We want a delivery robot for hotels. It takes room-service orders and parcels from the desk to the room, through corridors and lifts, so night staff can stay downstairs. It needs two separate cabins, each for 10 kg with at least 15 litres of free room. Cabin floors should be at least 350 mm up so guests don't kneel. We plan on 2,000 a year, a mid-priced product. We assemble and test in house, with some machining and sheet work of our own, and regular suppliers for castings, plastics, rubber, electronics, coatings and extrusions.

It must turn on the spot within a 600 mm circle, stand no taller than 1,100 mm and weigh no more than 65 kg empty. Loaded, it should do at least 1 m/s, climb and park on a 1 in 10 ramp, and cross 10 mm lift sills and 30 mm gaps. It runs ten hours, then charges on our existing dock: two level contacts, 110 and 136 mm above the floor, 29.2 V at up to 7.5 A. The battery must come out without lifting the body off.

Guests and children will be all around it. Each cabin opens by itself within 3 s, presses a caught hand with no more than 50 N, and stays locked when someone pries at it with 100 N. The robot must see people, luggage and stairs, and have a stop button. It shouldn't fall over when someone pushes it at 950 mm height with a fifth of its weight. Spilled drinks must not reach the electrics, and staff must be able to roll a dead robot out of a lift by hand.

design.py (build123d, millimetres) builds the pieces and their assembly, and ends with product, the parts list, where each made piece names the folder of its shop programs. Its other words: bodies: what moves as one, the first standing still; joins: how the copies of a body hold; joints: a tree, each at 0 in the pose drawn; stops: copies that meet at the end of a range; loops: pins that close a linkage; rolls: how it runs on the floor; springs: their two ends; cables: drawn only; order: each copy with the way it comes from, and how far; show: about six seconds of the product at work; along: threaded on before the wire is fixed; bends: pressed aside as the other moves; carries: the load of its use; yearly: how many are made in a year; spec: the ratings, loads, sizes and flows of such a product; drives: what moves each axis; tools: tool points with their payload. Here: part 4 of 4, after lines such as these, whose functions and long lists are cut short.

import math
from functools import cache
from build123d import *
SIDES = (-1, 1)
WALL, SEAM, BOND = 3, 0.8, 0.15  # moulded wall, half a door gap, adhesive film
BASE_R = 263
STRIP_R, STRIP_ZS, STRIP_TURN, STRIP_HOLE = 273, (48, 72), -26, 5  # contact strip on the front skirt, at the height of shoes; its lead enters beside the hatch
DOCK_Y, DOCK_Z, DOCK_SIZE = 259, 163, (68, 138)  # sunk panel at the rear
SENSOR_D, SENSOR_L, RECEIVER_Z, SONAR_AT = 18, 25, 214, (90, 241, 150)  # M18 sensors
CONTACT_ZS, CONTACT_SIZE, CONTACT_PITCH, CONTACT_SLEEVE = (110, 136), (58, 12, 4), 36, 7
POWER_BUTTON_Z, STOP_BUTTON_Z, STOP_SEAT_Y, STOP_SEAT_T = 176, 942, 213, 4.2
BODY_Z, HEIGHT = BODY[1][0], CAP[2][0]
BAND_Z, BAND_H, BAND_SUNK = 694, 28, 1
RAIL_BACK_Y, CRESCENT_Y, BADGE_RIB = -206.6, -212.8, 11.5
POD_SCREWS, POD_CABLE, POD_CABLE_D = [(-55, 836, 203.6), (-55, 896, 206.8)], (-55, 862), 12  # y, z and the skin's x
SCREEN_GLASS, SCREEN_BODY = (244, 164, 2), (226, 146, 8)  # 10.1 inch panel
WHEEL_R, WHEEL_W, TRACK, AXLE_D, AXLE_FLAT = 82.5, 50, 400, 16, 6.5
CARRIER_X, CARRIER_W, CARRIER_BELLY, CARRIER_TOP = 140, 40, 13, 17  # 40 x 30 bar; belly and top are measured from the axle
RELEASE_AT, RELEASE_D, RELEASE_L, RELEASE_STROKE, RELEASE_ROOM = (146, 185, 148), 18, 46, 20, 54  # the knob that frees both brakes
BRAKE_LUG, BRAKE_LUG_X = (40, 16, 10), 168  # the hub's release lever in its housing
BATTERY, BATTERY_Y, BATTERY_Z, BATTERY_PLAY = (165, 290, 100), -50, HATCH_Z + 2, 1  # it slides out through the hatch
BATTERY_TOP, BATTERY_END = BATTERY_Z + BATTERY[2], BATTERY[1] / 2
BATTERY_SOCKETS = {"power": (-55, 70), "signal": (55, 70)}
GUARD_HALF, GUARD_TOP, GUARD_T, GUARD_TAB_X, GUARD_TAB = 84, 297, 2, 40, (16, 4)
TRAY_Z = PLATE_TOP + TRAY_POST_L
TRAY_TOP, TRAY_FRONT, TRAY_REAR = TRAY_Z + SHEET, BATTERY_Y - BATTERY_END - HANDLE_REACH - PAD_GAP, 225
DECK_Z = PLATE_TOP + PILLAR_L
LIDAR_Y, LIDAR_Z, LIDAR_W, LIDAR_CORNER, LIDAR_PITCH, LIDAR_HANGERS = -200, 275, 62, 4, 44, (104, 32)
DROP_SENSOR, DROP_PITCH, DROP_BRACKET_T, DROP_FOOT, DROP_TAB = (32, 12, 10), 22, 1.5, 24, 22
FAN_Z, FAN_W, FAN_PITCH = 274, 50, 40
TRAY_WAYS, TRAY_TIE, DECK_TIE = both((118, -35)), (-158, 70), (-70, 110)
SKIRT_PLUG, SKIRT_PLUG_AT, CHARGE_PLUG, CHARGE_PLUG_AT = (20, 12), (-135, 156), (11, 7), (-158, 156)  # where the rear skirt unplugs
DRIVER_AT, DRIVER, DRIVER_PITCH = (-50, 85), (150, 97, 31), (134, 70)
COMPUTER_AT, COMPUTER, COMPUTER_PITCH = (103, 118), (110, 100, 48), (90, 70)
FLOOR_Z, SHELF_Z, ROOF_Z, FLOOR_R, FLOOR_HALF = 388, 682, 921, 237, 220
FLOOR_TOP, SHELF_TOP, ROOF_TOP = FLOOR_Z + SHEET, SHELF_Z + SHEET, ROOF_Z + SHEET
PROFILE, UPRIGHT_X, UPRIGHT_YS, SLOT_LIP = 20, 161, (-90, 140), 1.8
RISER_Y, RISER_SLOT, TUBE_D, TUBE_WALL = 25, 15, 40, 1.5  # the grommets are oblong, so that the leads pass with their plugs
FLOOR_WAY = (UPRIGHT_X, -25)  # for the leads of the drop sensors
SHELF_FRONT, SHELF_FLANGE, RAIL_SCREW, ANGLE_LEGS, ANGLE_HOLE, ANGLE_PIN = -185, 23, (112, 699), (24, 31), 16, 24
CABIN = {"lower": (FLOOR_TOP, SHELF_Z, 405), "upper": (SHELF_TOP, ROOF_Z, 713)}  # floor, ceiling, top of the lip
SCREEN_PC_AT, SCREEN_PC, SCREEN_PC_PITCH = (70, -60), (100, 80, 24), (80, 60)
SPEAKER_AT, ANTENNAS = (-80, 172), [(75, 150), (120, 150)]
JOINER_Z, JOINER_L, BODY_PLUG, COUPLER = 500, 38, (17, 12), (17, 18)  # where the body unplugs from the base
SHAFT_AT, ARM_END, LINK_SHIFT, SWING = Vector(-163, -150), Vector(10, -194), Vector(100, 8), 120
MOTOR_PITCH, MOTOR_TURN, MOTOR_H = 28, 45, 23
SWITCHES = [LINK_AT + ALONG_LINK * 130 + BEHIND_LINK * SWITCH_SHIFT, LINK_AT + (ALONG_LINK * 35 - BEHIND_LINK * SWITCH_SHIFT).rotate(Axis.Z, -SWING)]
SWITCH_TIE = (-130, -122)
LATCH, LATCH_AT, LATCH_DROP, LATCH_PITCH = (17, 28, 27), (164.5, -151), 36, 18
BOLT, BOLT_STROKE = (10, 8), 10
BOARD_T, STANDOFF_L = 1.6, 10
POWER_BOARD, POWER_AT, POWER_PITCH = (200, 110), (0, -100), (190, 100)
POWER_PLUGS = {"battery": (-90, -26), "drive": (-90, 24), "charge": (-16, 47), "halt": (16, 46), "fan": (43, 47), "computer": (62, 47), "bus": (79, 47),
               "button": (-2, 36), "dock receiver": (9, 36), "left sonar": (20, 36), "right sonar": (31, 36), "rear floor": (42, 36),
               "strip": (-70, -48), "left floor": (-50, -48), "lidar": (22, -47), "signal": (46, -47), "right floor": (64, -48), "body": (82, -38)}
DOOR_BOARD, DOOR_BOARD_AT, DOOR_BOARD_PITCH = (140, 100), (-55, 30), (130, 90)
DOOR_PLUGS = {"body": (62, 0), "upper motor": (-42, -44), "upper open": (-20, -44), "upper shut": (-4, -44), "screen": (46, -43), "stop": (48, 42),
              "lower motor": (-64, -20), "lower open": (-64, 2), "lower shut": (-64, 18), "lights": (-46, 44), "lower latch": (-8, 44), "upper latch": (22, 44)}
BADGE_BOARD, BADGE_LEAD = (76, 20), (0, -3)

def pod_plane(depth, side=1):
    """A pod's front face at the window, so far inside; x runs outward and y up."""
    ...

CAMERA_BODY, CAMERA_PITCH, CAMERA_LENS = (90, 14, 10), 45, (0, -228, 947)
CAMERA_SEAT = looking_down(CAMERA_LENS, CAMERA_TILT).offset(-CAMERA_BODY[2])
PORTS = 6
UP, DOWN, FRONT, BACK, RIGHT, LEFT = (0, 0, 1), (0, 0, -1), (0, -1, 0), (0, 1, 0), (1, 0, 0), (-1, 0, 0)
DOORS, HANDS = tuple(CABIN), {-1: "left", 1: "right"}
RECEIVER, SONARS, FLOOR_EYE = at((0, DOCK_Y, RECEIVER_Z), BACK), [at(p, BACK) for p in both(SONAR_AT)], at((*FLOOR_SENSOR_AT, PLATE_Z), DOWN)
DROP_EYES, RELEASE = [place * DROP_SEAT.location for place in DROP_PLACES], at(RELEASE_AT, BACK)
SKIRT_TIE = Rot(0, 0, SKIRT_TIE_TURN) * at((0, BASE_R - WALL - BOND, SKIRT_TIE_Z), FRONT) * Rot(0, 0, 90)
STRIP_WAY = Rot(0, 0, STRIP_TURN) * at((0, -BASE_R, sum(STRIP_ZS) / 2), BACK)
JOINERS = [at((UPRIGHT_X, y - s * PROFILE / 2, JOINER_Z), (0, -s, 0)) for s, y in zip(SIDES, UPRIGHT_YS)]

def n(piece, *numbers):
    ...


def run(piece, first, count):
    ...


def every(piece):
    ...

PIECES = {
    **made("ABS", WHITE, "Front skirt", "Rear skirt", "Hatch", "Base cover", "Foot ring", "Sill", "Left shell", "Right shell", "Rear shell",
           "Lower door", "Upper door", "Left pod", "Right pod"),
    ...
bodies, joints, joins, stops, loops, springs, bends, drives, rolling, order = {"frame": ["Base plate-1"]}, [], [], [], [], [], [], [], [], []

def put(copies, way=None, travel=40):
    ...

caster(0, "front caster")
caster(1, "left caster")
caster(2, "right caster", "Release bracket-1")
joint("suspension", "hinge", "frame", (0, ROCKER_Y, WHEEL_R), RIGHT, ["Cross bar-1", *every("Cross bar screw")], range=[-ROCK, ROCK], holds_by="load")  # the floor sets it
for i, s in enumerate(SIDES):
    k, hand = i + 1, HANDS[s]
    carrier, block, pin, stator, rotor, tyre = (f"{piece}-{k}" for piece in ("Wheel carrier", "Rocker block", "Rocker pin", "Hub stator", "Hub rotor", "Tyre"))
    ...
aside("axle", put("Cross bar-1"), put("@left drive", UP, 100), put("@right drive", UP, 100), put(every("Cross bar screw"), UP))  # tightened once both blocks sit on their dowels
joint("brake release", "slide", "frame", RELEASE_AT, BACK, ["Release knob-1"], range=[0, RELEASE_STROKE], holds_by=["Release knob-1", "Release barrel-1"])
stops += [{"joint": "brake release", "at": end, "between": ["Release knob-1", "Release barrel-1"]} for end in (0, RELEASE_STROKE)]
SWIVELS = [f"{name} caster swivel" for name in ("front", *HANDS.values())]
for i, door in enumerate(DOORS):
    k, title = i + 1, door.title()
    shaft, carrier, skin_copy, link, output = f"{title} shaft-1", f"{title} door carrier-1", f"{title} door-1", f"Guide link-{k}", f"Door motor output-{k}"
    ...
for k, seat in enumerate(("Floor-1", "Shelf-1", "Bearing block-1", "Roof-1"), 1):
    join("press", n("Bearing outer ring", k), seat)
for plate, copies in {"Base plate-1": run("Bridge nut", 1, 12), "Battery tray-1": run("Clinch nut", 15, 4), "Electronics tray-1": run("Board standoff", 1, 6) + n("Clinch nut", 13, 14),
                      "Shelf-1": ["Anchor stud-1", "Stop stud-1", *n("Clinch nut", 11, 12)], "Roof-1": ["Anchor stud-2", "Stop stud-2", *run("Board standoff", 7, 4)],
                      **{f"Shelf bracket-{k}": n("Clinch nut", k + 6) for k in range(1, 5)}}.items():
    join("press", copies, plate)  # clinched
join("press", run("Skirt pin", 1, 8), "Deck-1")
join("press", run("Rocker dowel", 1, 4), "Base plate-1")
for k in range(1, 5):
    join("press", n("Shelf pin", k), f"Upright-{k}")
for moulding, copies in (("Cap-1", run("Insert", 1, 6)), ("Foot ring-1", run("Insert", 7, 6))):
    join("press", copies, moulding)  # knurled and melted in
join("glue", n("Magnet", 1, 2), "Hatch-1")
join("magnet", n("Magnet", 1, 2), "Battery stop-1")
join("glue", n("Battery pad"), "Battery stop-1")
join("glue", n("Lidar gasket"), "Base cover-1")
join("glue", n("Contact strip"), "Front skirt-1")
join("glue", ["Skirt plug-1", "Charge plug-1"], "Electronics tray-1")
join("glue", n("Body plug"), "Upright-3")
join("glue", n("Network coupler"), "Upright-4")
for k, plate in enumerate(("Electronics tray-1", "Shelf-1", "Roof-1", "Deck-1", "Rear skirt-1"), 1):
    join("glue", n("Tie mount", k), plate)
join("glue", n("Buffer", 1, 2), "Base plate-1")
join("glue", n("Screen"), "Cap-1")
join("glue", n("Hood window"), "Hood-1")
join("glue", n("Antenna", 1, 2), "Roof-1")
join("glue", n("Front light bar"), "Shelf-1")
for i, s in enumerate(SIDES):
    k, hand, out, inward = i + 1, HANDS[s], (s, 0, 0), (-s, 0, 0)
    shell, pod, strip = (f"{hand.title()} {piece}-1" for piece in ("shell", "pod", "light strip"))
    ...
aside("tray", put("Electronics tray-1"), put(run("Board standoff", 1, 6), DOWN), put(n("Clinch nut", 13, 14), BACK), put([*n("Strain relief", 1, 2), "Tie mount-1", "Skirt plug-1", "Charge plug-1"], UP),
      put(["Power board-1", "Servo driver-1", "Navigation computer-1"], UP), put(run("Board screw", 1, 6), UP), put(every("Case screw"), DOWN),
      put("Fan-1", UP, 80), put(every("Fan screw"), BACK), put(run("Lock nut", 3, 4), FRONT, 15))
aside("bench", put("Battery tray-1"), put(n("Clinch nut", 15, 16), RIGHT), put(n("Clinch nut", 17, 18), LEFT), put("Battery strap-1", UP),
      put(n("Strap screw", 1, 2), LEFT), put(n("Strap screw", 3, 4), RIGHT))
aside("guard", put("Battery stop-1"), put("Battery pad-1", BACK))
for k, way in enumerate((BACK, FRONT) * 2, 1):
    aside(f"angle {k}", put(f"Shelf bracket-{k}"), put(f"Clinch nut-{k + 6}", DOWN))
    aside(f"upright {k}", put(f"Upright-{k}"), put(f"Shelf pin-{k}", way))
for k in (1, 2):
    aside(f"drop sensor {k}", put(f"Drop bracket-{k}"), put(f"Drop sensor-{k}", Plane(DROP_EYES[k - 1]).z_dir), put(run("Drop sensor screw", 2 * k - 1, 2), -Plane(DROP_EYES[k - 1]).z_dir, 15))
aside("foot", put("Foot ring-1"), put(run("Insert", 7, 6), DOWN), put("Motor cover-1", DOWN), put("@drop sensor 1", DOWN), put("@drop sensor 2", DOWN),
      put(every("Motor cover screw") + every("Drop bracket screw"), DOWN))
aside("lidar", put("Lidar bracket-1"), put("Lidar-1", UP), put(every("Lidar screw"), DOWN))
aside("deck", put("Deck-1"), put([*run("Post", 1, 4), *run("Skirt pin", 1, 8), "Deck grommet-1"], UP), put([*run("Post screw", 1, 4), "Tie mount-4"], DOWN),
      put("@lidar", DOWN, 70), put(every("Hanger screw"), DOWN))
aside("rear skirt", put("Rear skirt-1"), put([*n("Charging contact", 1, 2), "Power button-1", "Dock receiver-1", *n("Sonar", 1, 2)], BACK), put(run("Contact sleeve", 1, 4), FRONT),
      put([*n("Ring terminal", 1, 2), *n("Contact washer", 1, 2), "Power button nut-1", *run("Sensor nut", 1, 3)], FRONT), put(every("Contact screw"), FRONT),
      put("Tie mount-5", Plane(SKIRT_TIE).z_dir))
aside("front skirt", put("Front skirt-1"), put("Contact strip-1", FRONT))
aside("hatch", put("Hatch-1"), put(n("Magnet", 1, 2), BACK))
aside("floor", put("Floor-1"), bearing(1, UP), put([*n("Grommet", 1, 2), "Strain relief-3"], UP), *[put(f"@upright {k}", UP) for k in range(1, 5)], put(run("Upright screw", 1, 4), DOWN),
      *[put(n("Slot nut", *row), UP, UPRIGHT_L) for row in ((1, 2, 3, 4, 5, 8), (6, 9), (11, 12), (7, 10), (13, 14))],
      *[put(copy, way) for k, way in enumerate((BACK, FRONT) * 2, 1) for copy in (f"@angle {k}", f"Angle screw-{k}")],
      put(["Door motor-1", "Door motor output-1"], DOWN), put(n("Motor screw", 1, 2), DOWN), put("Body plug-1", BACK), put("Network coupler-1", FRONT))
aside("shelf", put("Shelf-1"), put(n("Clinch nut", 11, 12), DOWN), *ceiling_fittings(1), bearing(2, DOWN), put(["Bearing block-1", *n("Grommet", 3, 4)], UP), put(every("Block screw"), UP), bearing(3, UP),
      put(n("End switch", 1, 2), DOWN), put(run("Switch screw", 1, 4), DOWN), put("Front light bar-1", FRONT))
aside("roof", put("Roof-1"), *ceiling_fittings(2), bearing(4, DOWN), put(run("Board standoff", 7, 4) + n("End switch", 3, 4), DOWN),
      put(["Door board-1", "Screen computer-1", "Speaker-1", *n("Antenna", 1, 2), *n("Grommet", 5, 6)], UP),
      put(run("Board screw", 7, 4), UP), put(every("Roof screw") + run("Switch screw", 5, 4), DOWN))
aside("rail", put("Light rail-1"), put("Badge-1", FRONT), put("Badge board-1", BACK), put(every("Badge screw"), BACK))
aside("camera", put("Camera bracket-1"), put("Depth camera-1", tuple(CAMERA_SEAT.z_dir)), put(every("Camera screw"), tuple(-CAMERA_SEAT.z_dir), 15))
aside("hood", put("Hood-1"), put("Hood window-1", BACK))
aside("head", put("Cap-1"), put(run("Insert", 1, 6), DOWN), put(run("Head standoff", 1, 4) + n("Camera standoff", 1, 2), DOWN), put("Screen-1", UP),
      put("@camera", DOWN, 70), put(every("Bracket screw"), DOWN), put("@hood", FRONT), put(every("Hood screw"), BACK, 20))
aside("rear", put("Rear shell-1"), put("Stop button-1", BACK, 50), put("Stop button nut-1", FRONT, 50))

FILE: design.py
order += [
    put("Base plate-1"), put([*run("Bridge nut", 1, 12), "Floor sensor-1"], DOWN), put([*run("Rocker dowel", 1, 4), *n("Buffer", 1, 2), "Sensor nut-4"], UP),
    *[put(f"@{name} caster", UP, 100) for name in ("front", *HANDS.values())], put(every("Bridge screw"), UP),
    put(["Release barrel-1", "Release knob-1"], BACK, 60), put("Release nut-1", FRONT, 50),
    put("@axle", UP, 120), put(every("Rocker screw"), DOWN), put(n("Spring post", 1, 2), UP, 60), put(every("Spring post screw"), DOWN),
    *[put(n(piece, 1, 2), UP, 60) for piece in ("Bump stop", "Spring", "Spring cap", "Spring cap screw")],  # with the axle hanging, the springs are all but free
    put("@bench", UP, 160), put(every("Bench screw"), UP), put(run("Tray post", 1, 3), UP, 120), put(run("Tray screw", 1, 3), DOWN),
    put("@tray", UP, 60), put(run("Tray screw", 4, 3), UP), put(run("Pillar", 1, 6), UP, 240), put(run("Pillar screw", 1, 6), DOWN),
    put("@deck", UP, 60), put(run("Pillar screw", 7, 6), UP),
    put("Base cover-1", UP, 100), put([*every("Cover screw"), "Lidar gasket-1"], UP), put("Cable tube-1", UP, 100),
    put("@foot", UP, 60), put("@floor", UP, 60), put(run("Post screw", 5, 4) + every("Foot ring screw"), UP), put("Sill-1", UP), put(every("Sill screw"), UP),
    put("@lower door set", UP, 60), put("@shelf", UP, 280), put(every("Shelf screw"), UP), put("@rail", FRONT, 60), put(every("Rail screw"), BACK),
    put("@upper door set", UP, 60), put("@roof", UP, 60), put(run("Upright screw", 5, 4), UP),
    put(["Door motor-2", "Door motor output-2"], UP), put(n("Motor screw", 3, 4), UP),  # the open door is swung until its flat enters
    put(n("Pivot washer", 6, 8), DOWN, 15), put(n("Lock nut", 1, 2), DOWN, 15),
    put("Side light bar-1", LEFT), put("Side light bar-2", RIGHT),
    put("@left side", LEFT, 120), put(run("Shell screw", 1, 6) + n("Flange screw", 1, 2), RIGHT),
    put("@right side", RIGHT, 120), put(run("Shell screw", 7, 6) + n("Flange screw", 3, 4), LEFT),
    put("@head", UP, 100), *[{"put": run("Head screw", 2 + s, 2), "path": [[0, 0, -20], [-s * 60, 0, 0], [0, 330, 0]]} for s in SIDES],
    put(["Lower liner-1", "Upper liner-1"], BACK, 420), put(every("Liner screw"), BACK), put("@rear", BACK, 120), put(every("Rear screw"), BACK, 60),
    *[{"put": [copy], "path": [[0, 0, -8], [0, s * 270, 0]]} for s, copy in zip(SIDES, ("@front skirt", "@rear skirt"))],
    put(every("Skirt foot screw"), DOWN),
    put("Battery-1", FRONT, 380), {"put": ["@guard"], "path": [[0, 0, GUARD_TAB[1] + 0.5], [0, -60, 0]]}, put(every("Battery stop screw"), FRONT), put("@hatch", FRONT),
]


# Wiring

def cable(d, *corners, finish="black rubber", moving=None, bend=3.2):
    """A lead along corners, each rounded at so many diameters; its first bend may ride on a moving body."""
    corners = [Vector(p) for p in corners]
    ways = [(b - a).normalized() for a, b in zip(corners, corners[1:])]
    marks = [(corners[0], ways[0])]
    for corner, a, b in zip(corners[1:], ways, ways[1:]):
        reach = bend * d * math.tan(math.radians(a.get_angle(b)) / 2)
        marks += [(corner - a * reach, a), (corner + b * reach, b)]
    marks.append((corners[-1], ways[-1]))
    return {"d": d, "finish": finish, "through": [[moving if moving and k < 3 else "frame", list(p), list(way)] for k, (p, way) in enumerate(marks)]}


def power_plug(name, z, shift=0):
    x, y = (a + b for a, b in zip(POWER_AT, POWER_PLUGS[name]))
    return (x + shift, y, z), (x + shift, y, TRAY_Z + STANDOFF_L + BOARD_T)


def door_plug(name, z=956):
    x, y = (a + b for a, b in zip(DOOR_BOARD_AT, DOOR_PLUGS[name]))
    return (x, y, z), (x, y, ROOF_Z + STANDOFF_L + BOARD_T)


def socket(case, x, lead=20):
    y, z, out = {"driver": (DRIVER_AT[1] - DRIVER[1] / 2, TRAY_TOP, -1), "computer": (COMPUTER_AT[1] - COMPUTER[1] / 2, TRAY_TOP, -1),
                 "screen": (SCREEN_PC_AT[1] + SCREEN_PC[1] / 2, ROOF_TOP, 1)}[case]
    return (x, y + out * (PORTS + lead), z + 11), (x, y + out * PORTS, z + 11)


def battery_lead(d, name, plug, top, **more):
    x, z = BATTERY_SOCKETS[name]
    face = BATTERY_Y - BATTERY_END - PORTS
    return cable(d, (x, face, BATTERY_Z + z), *[(x, face - 3.3 * d, h) for h in (BATTERY_Z + z, top)], *power_plug(plug, top), **more)


def deck_run(plug, lane, x, y):
    """Up at (x, y), and through the tie under the deck to the power board."""
    tie_x, z = DECK_TIE[0] + 1.6 * lane[0], DECK_Z - 6.5 + 2.7 * lane[1]
    return (x, y, z), (tie_x, DECK_TIE[1] + 14 + 2 * lane[0], z), (tie_x, DECK_TIE[1] - 20, z), *power_plug(plug, z)


def skirt_loop(x, z, lane, *corners):
    """Taut up to the rear skirt's tie, then into its plug at (x, z), with a hanging loop that lets the skirt stand 130 off while it is plugged in."""
    before, after = ((SKIRT_TIE * Pos(1.6 * lane[0], s * 20, 6.5 + 2.7 * lane[1])).position for s in SIDES)
    low, mouth = after.Z - 80, SKIRT_PLUG_AT[1] + JOINER_L / 2
    return *corners, before - (0, 0, 30), before, after, (after.X, after.Y, low), (x, mouth + 14, low), (x, mouth + 14, z), (x, mouth, z)


def skirt_leads(plug, way, lane, *corners):
    """From a part in the rear skirt to the skirt plug, and on from there."""
    x, y, z = SKIRT_PLUG_AT[0] + 4 * way - 6, SKIRT_PLUG_AT[1] - JOINER_L / 2, TRAY_TOP + SKIRT_PLUG[1] / 2
    turn = y - 22 + 4 * way
    return [cable(2.5, *route, finish="grey rubber") for route in (skirt_loop(x, z, lane, *corners), ((x, y, z), (x, turn, z), *deck_run(plug, lane, x, turn)))]


def charge_leads(side, contact_z, colour):
    """From a dock contact to the charge plug, and on from there."""
    x, y, z = CHARGE_PLUG_AT[0] + 2 * side, CHARGE_PLUG_AT[1] - JOINER_L / 2, TRAY_TOP + 4.5
    rise, low, high = 46 - 2 * side, 194 - 2 * side, 280 - 2 * side
    outer = skirt_loop(x, z, (side, 1), (34, 253, contact_z), (rise, 253, contact_z), (rise, 245, low), (-20, 245, low))
    return [cable(3, *route, finish=f"{colour} rubber") for route in (outer, ((x, y, z), (x, 45, z), (x, 45, high), (-16, 45, high), *power_plug("charge", high, -2.5 * side)))]


def drop_lead(side, eye):
    """Across the foot ring, up through the floor and down the cable tube."""
    start, out = ((eye * Pos(DROP_SENSOR[0] / 2 + reach, 0, DROP_SENSOR[2] / 2)).position for reach in (0, 14))
    x, z = UPRIGHT_X + 2 * side, DECK_Z - 9 + 1.5 * side
    return cable(2.5, start, out, *[(x, FLOOR_WAY[1], FLOOR_Z + rise) for rise in (-16, 18)], *riser(1, (2 * side, -12), FLOOR_Z + 18, z - 6), (x - 30, -15, z),
                 *power_plug(f"{HANDS[side]} floor", z), finish="grey rubber")


def strip_lead():
    """In through the front skirt and up beside the hatch; it unplugs at the power board."""
    start, turn = ((STRIP_WAY * Pos(0, 0, reach)).position for reach in (3, 28))
    return cable(2.5, start, turn, (turn.X, turn.Y, 262), *power_plug("strip", 262), finish="grey rubber")


def brake_cable(side, *corners):
    """A Bowden cable from a hub's brake to the release knob."""
    x, y, z = RELEASE_AT[0] + 4 * side, RELEASE_AT[1] - RELEASE_L, RELEASE_AT[2]
    return cable(5, *[(side * BRAKE_LUG_X, 0, WHEEL_R + rise) for rise in (BRAKE_LUG[0], 120)], *corners, (x, y - 32, z), (x, y, z), moving="suspension", bend=6)


def sensor_tail(place, lead=12):
    return [(place * Pos(0, 0, -SENSOR_L - reach)).position for reach in (0, lead)]


def split_lead(d, place, size, lane, start, end, top, **more):
    """Two leads from the base to the head, which meet in an inline plug on an upright."""
    x, y, _ = (place * Pos(0, 0, size[1] / 2)).position
    below, above = ([(x, y, JOINER_Z + s * (JOINER_L / 2 + reach)) for reach in (0, 15)] for s in SIDES)
    return [cable(d, *start, *riser(1, lane, start[-1][2], FLOOR_TOP + 20), *below[::-1], **more), cable(d, *above, *riser(1, lane, SHELF_Z - 60, top), *end, **more)]


def riser(side, lane, start, end):
    return [(side * UPRIGHT_X + lane[0], RISER_Y + lane[1], z) for z in (start, end)]


LANES = [tuple(Vector(4.8, 0).rotate(Axis.Z, 60 * k)) for k in range(6)]


def wheel_lead(side, *onward):
    x, y = TRAY_WAYS[side > 0]
    return cable(7, (side * (CARRIER_X - CARRIER_W / 2), 0, WHEEL_R), (side * 96, 0, WHEEL_R), (side * 96, 70, 105), (side * 100, 70, 190), (x, y, 190), (x, y, 274), *onward,
                 moving="suspension")


def motor_lead(z):
    return [SHAFT_AT + Vector(reach, 0, z).rotate(Axis.Z, MOTOR_TURN) for reach in (82, 102)]


def switch_lead(door, k, lane):
    x, y, ceiling = SWITCHES[k].X, SWITCHES[k].Y + 27, CABIN[door][1]
    z = ceiling - 9 + 3 * k
    return cable(2.5, (x, y, ceiling - 2.5), (x, SWITCH_TIE[1], ceiling - 2.5), (x - 30, SWITCH_TIE[1], z), (-180, SWITCH_TIE[1], z), (-180, -30, z), *riser(-1, LANES[lane], z - 18, 952 + 3 * lane),
                 *door_plug(f"{door} {('shut', 'open')[k]}", 952 + 3 * lane), finish="grey rubber")


def latch_lead(door, lane, top):
    (x, y), z = LATCH_AT, CABIN[door][1] - 20
    return cable(3, (x, y + LATCH[1] / 2, z), (x, -125, z), (180, -108, z), (180, -30, z), (156, 0, z), *riser(1, lane, z, top), (135, 60, top), *door_plug(f"{door} latch", top + 24))


def side_camera_lead(side, lane, x):
    seat, (y, z) = pod_plane(18.5, side), POD_CABLE
    start = seat.from_local_coords((-2, 7))
    return cable(3, start, start - seat.z_dir * (side * 22), (side * 182, y, z), *riser(side, lane, z, 975), (x, 6, 975), *socket("screen", x))


# Rail      Source                               Feeds
# 25.6 V    battery, 30 A fuse F1, 2 x 4 mm2     power board; the power button switches the pack through its BMS input, in the signal lead
# 25.6 V    relays K1 and K2 (30 A) in series,   servo driver, precharged through 10 ohm before K2 closes; then each hub motor (12 A peak) with its Hall sensors,
#           2 x 2.5 mm2                          encoder and brake (0.4 A) in one lead. The brakes close when the driver parks or loses its supply;
#                                                the knob at the rear frees them by Bowden cables. A jump in wheel current, or a jolt on the inertial unit, stops the drive
# 25.6 V    K2, 3 A fuse F4, body harness        door board: one DRV8871 (0.5 A limit, 3 N m) for each door motor, encoder in the same lead;
#                                                Q2 and Q3 for the latches (0.27 A), bolt contact in the same lead
# 25.6 V    2 A fuse F3, body harness            stop button (two normally closed contacts). Each cuts the door bridges and trips a quick-stop input of the driver at once,
#                                                and drops its own relay 0.9 s later; the power board reads both contacts and both relays; the computers stay on
# 29.2 V    dock contacts, 10 A fuse F2          battery, 7.5 A, through the charge plug and an ideal diode; the power board reads the contacts' voltage
# 12 V 3 A  converter U1                         navigation computer, lidar, fan; dock receiver and sonars (through the skirt plug, with the power button),
#                                                floor sensor and drop sensors, each on an input of the power board; if the floor is lost, the board stops the driver over CAN
# 12 V 3 A  converter U2, body harness           screen computer, screen, end switches
# 12 V 1 A  U6 on the door board, fed from F3    light bars and badge, switched by Q1
# 3.3 V     U5 on each board, fed from F3        its controller and CAN transceiver; the door encoders; the contact strip's 8.2 kohm loop:
#                                                pressed or cut, it makes the power board trip both quick-stop inputs of the driver at once
# 5 V       screen computer, USB                 depth camera, side cameras, touch panel; it also drives the speaker and the antennas
# Data      navigation computer                  CAN to servo driver, power board, battery gauge and door board; Ethernet to lidar and screen computer
CABLES = [
    battery_lead(7, "power", "battery", 286, finish="red rubber"), battery_lead(4, "signal", "signal", 268, finish="grey rubber"),
    *skirt_leads("button", 0, (-1, -1), *[(0, DOCK_Y - reach, POWER_BUTTON_Z) for reach in (30, 46)]),
    *skirt_leads("dock receiver", 1, (1, -1), *sensor_tail(RECEIVER, 16)),
    *skirt_leads("left sonar", 2, (-1, 0), *sensor_tail(SONARS[0], 16)),
    *skirt_leads("right sonar", 3, (1, 0), *sensor_tail(SONARS[1], 16)),
    *charge_leads(-1, CONTACT_ZS[0], "black"), *charge_leads(1, CONTACT_ZS[1], "red"),
    cable(2.5, *sensor_tail(FLOOR_EYE), (-48, 181, TRAY_TOP), *deck_run("rear floor", (0, 1), -66, 140), finish="grey rubber"),
    *[drop_lead(s, eye) for s, eye in zip(SIDES, DROP_EYES)],
    strip_lead(),
    brake_cable(-1, (-160, 107, 160)), brake_cable(1),
    cable(3, *socket("driver", -30)[::-1], (-30, 10, 274), *power_plug("halt", 274), finish="yellow rubber"),
    latch_lead("lower", (-5.4, 4), 939), latch_lead("upper", (-5.4, 0.5), 944),
    cable(6, *socket("driver", -66, 30)[::-1], (-66, -30, 286), *power_plug("drive", 286), finish="red rubber"),
    wheel_lead(-1, *socket("driver", -104, 14)),
    wheel_lead(1, *socket("driver", -4, 35)),
    cable(4, *socket("computer", 72)[::-1], (72, 20, 280), *power_plug("computer", 280)),
    cable(3, *socket("computer", 85)[::-1], (85, 20, 280), *power_plug("bus", 280), finish="grey rubber"),
    cable(3, *socket("computer", 62, 50)[::-1], *socket("driver", 12), finish="grey rubber"),
    cable(5, (10, LIDAR_Y + LIDAR_W / 2, 288), (10, -120, 288), (100, -60, 288), (100, 0, 288), *socket("computer", 100, 27), finish="blue rubber"),
    cable(3, (22, LIDAR_Y + LIDAR_W / 2, 285), *power_plug("lidar", 285)),
    cable(2.5, (FAN_W / 2, 214, FAN_Z), (43, 214, FAN_Z), *power_plug("fan", FAN_Z)),
    *split_lead(7, JOINERS[0], BODY_PLUG, (0, -7), power_plug("body", 276)[::-1], door_plug("body", 958), 958),
    *split_lead(5, JOINERS[1], COUPLER, (0, 9), socket("computer", 125, 28)[::-1], [(105, 6, 970), *socket("screen", 105)], 970, finish="blue rubber"),
    cable(4, *motor_lead(ROOF_TOP + 12), (-91, -40, 956), *door_plug("upper motor")),
    cable(4, *motor_lead(FLOOR_Z - 12), *riser(-1, (0, 0), 370, 960), *door_plug("lower motor", 960)),
    switch_lead("lower", 0, 0), switch_lead("lower", 1, 2), switch_lead("upper", 0, 4), switch_lead("upper", 1, 5),
    cable(3, (-UPRIGHT_X - PROFILE / 2, 60, BAND_Z), (-158, 60, BAND_Z), *riser(-1, LANES[1], 720, 960), *door_plug("lights", 960)),
    *[cable(2, *[(s * x, y, BAND_Z) for x, y in ((172.5, -100), (172.5, -104), (177, -112), (177, -153), (166, -170), (135, -186.5), (100, -186.5))], finish="white rubber") for s in SIDES],
    *[cable(1.2, (-20, SHELF_FRONT - 3, BAND_Z + s), (-20, -192, BAND_Z + s), (-90, -192, BAND_Z + s), (-90, -196, BAND_Z - 8 + s), (s, -196, BAND_Z + BADGE_LEAD[1] + s),
            (s, RAIL_BACK_Y + BOARD_T, BAND_Z + BADGE_LEAD[1]), finish=f"{colour} rubber") for s, colour in zip(SIDES, ("black", "red"))],  # loop to plug the badge in before the rail goes on
    cable(4, *[(x, y, STOP_BUTTON_Z) for x, y in ((0, STOP_SEAT_Y - 40), (0, 140), (-135, 135), (-135, 100))], (-7, 100, 948), *door_plug("stop", 948), finish="yellow rubber"),  # loop to set the rear shell aside
    cable(3, *socket("screen", 31)[::-1], (31, 6, 956), *door_plug("screen")),
    cable(4, *[CAMERA_SEAT.from_local_coords((37, -CAMERA_BODY[1] / 2 - reach, CAMERA_BODY[2] / 2)) for reach in (0, 20)], (39, -150, 964), (140, -110, 960), (39, -30, 964), (39, 8, 964), *socket("screen", 39, 22)),  # loop to lift the cap
    side_camera_lead(-1, LANES[3], 47), side_camera_lead(1, (5, 1), 96),
    cable(4, (65, 10, HEIGHT - SCREEN_GLASS[2] - SCREEN_BODY[2]), (65, 10, 975), (65, 135, 975), *socket("screen", 65, 149)),  # loop to lift the cap
    cable(2.5, (SPEAKER_AT[0], SPEAKER_AT[1] - 15, 935), (SPEAKER_AT[0], 120, 935), *socket("screen", 56, 115)),
    *[cable(2, (x, y - 16, 929), (x, 100, 929), *socket("screen", port, 40)) for (x, y), port in zip(ANTENNAS, (76, 86))],
]

product = {
    "name": "Hotel delivery robot",
    "yearly": 2000,
    "pieces": PIECES, "bodies": bodies, "joins": joins, "joints": joints, "stops": stops, "loops": loops, "springs": springs, "bends": bends,
    "drives": drives, "cables": CABLES, "order": order,
    "rolls": {"along": FRONT, "wheels": rolling},
    "tools": [{"on": f"{door.title()} liner-1", "at": [0, 10, CABIN[door][0] + WALL], "payload_kg": 10} for door in DOORS],
    "carries": [{"on": [f"{door.title()} liner-1"], "newtons": 100} for door in DOORS],
    "show": [{"move": {"roll": 500, **dict.fromkeys(SWIVELS, 180)}, "seconds": 1.5}, {"light": True, "seconds": 0.3},
             {"move": {"upper latch": BOLT_STROKE, "lower latch": BOLT_STROKE}, "seconds": 0.2},
             {"move": {"upper door": SWING, "lower door": SWING}, "seconds": 2.5}, {"move": {"upper door": 0, "lower door": 0}, "seconds": 2.5},
             {"move": {"upper latch": 0, "lower latch": 0}, "seconds": 0.2}, {"move": {"roll": 0, **dict.fromkeys(SWIVELS, 0)}, "seconds": 1.5}],
    "spec": {"size": [2 * STRIP_R, STRIP_R + BASE_R, HEIGHT], "grams": 55000,
             "volts": 25.6, "run_hours": 10},
}
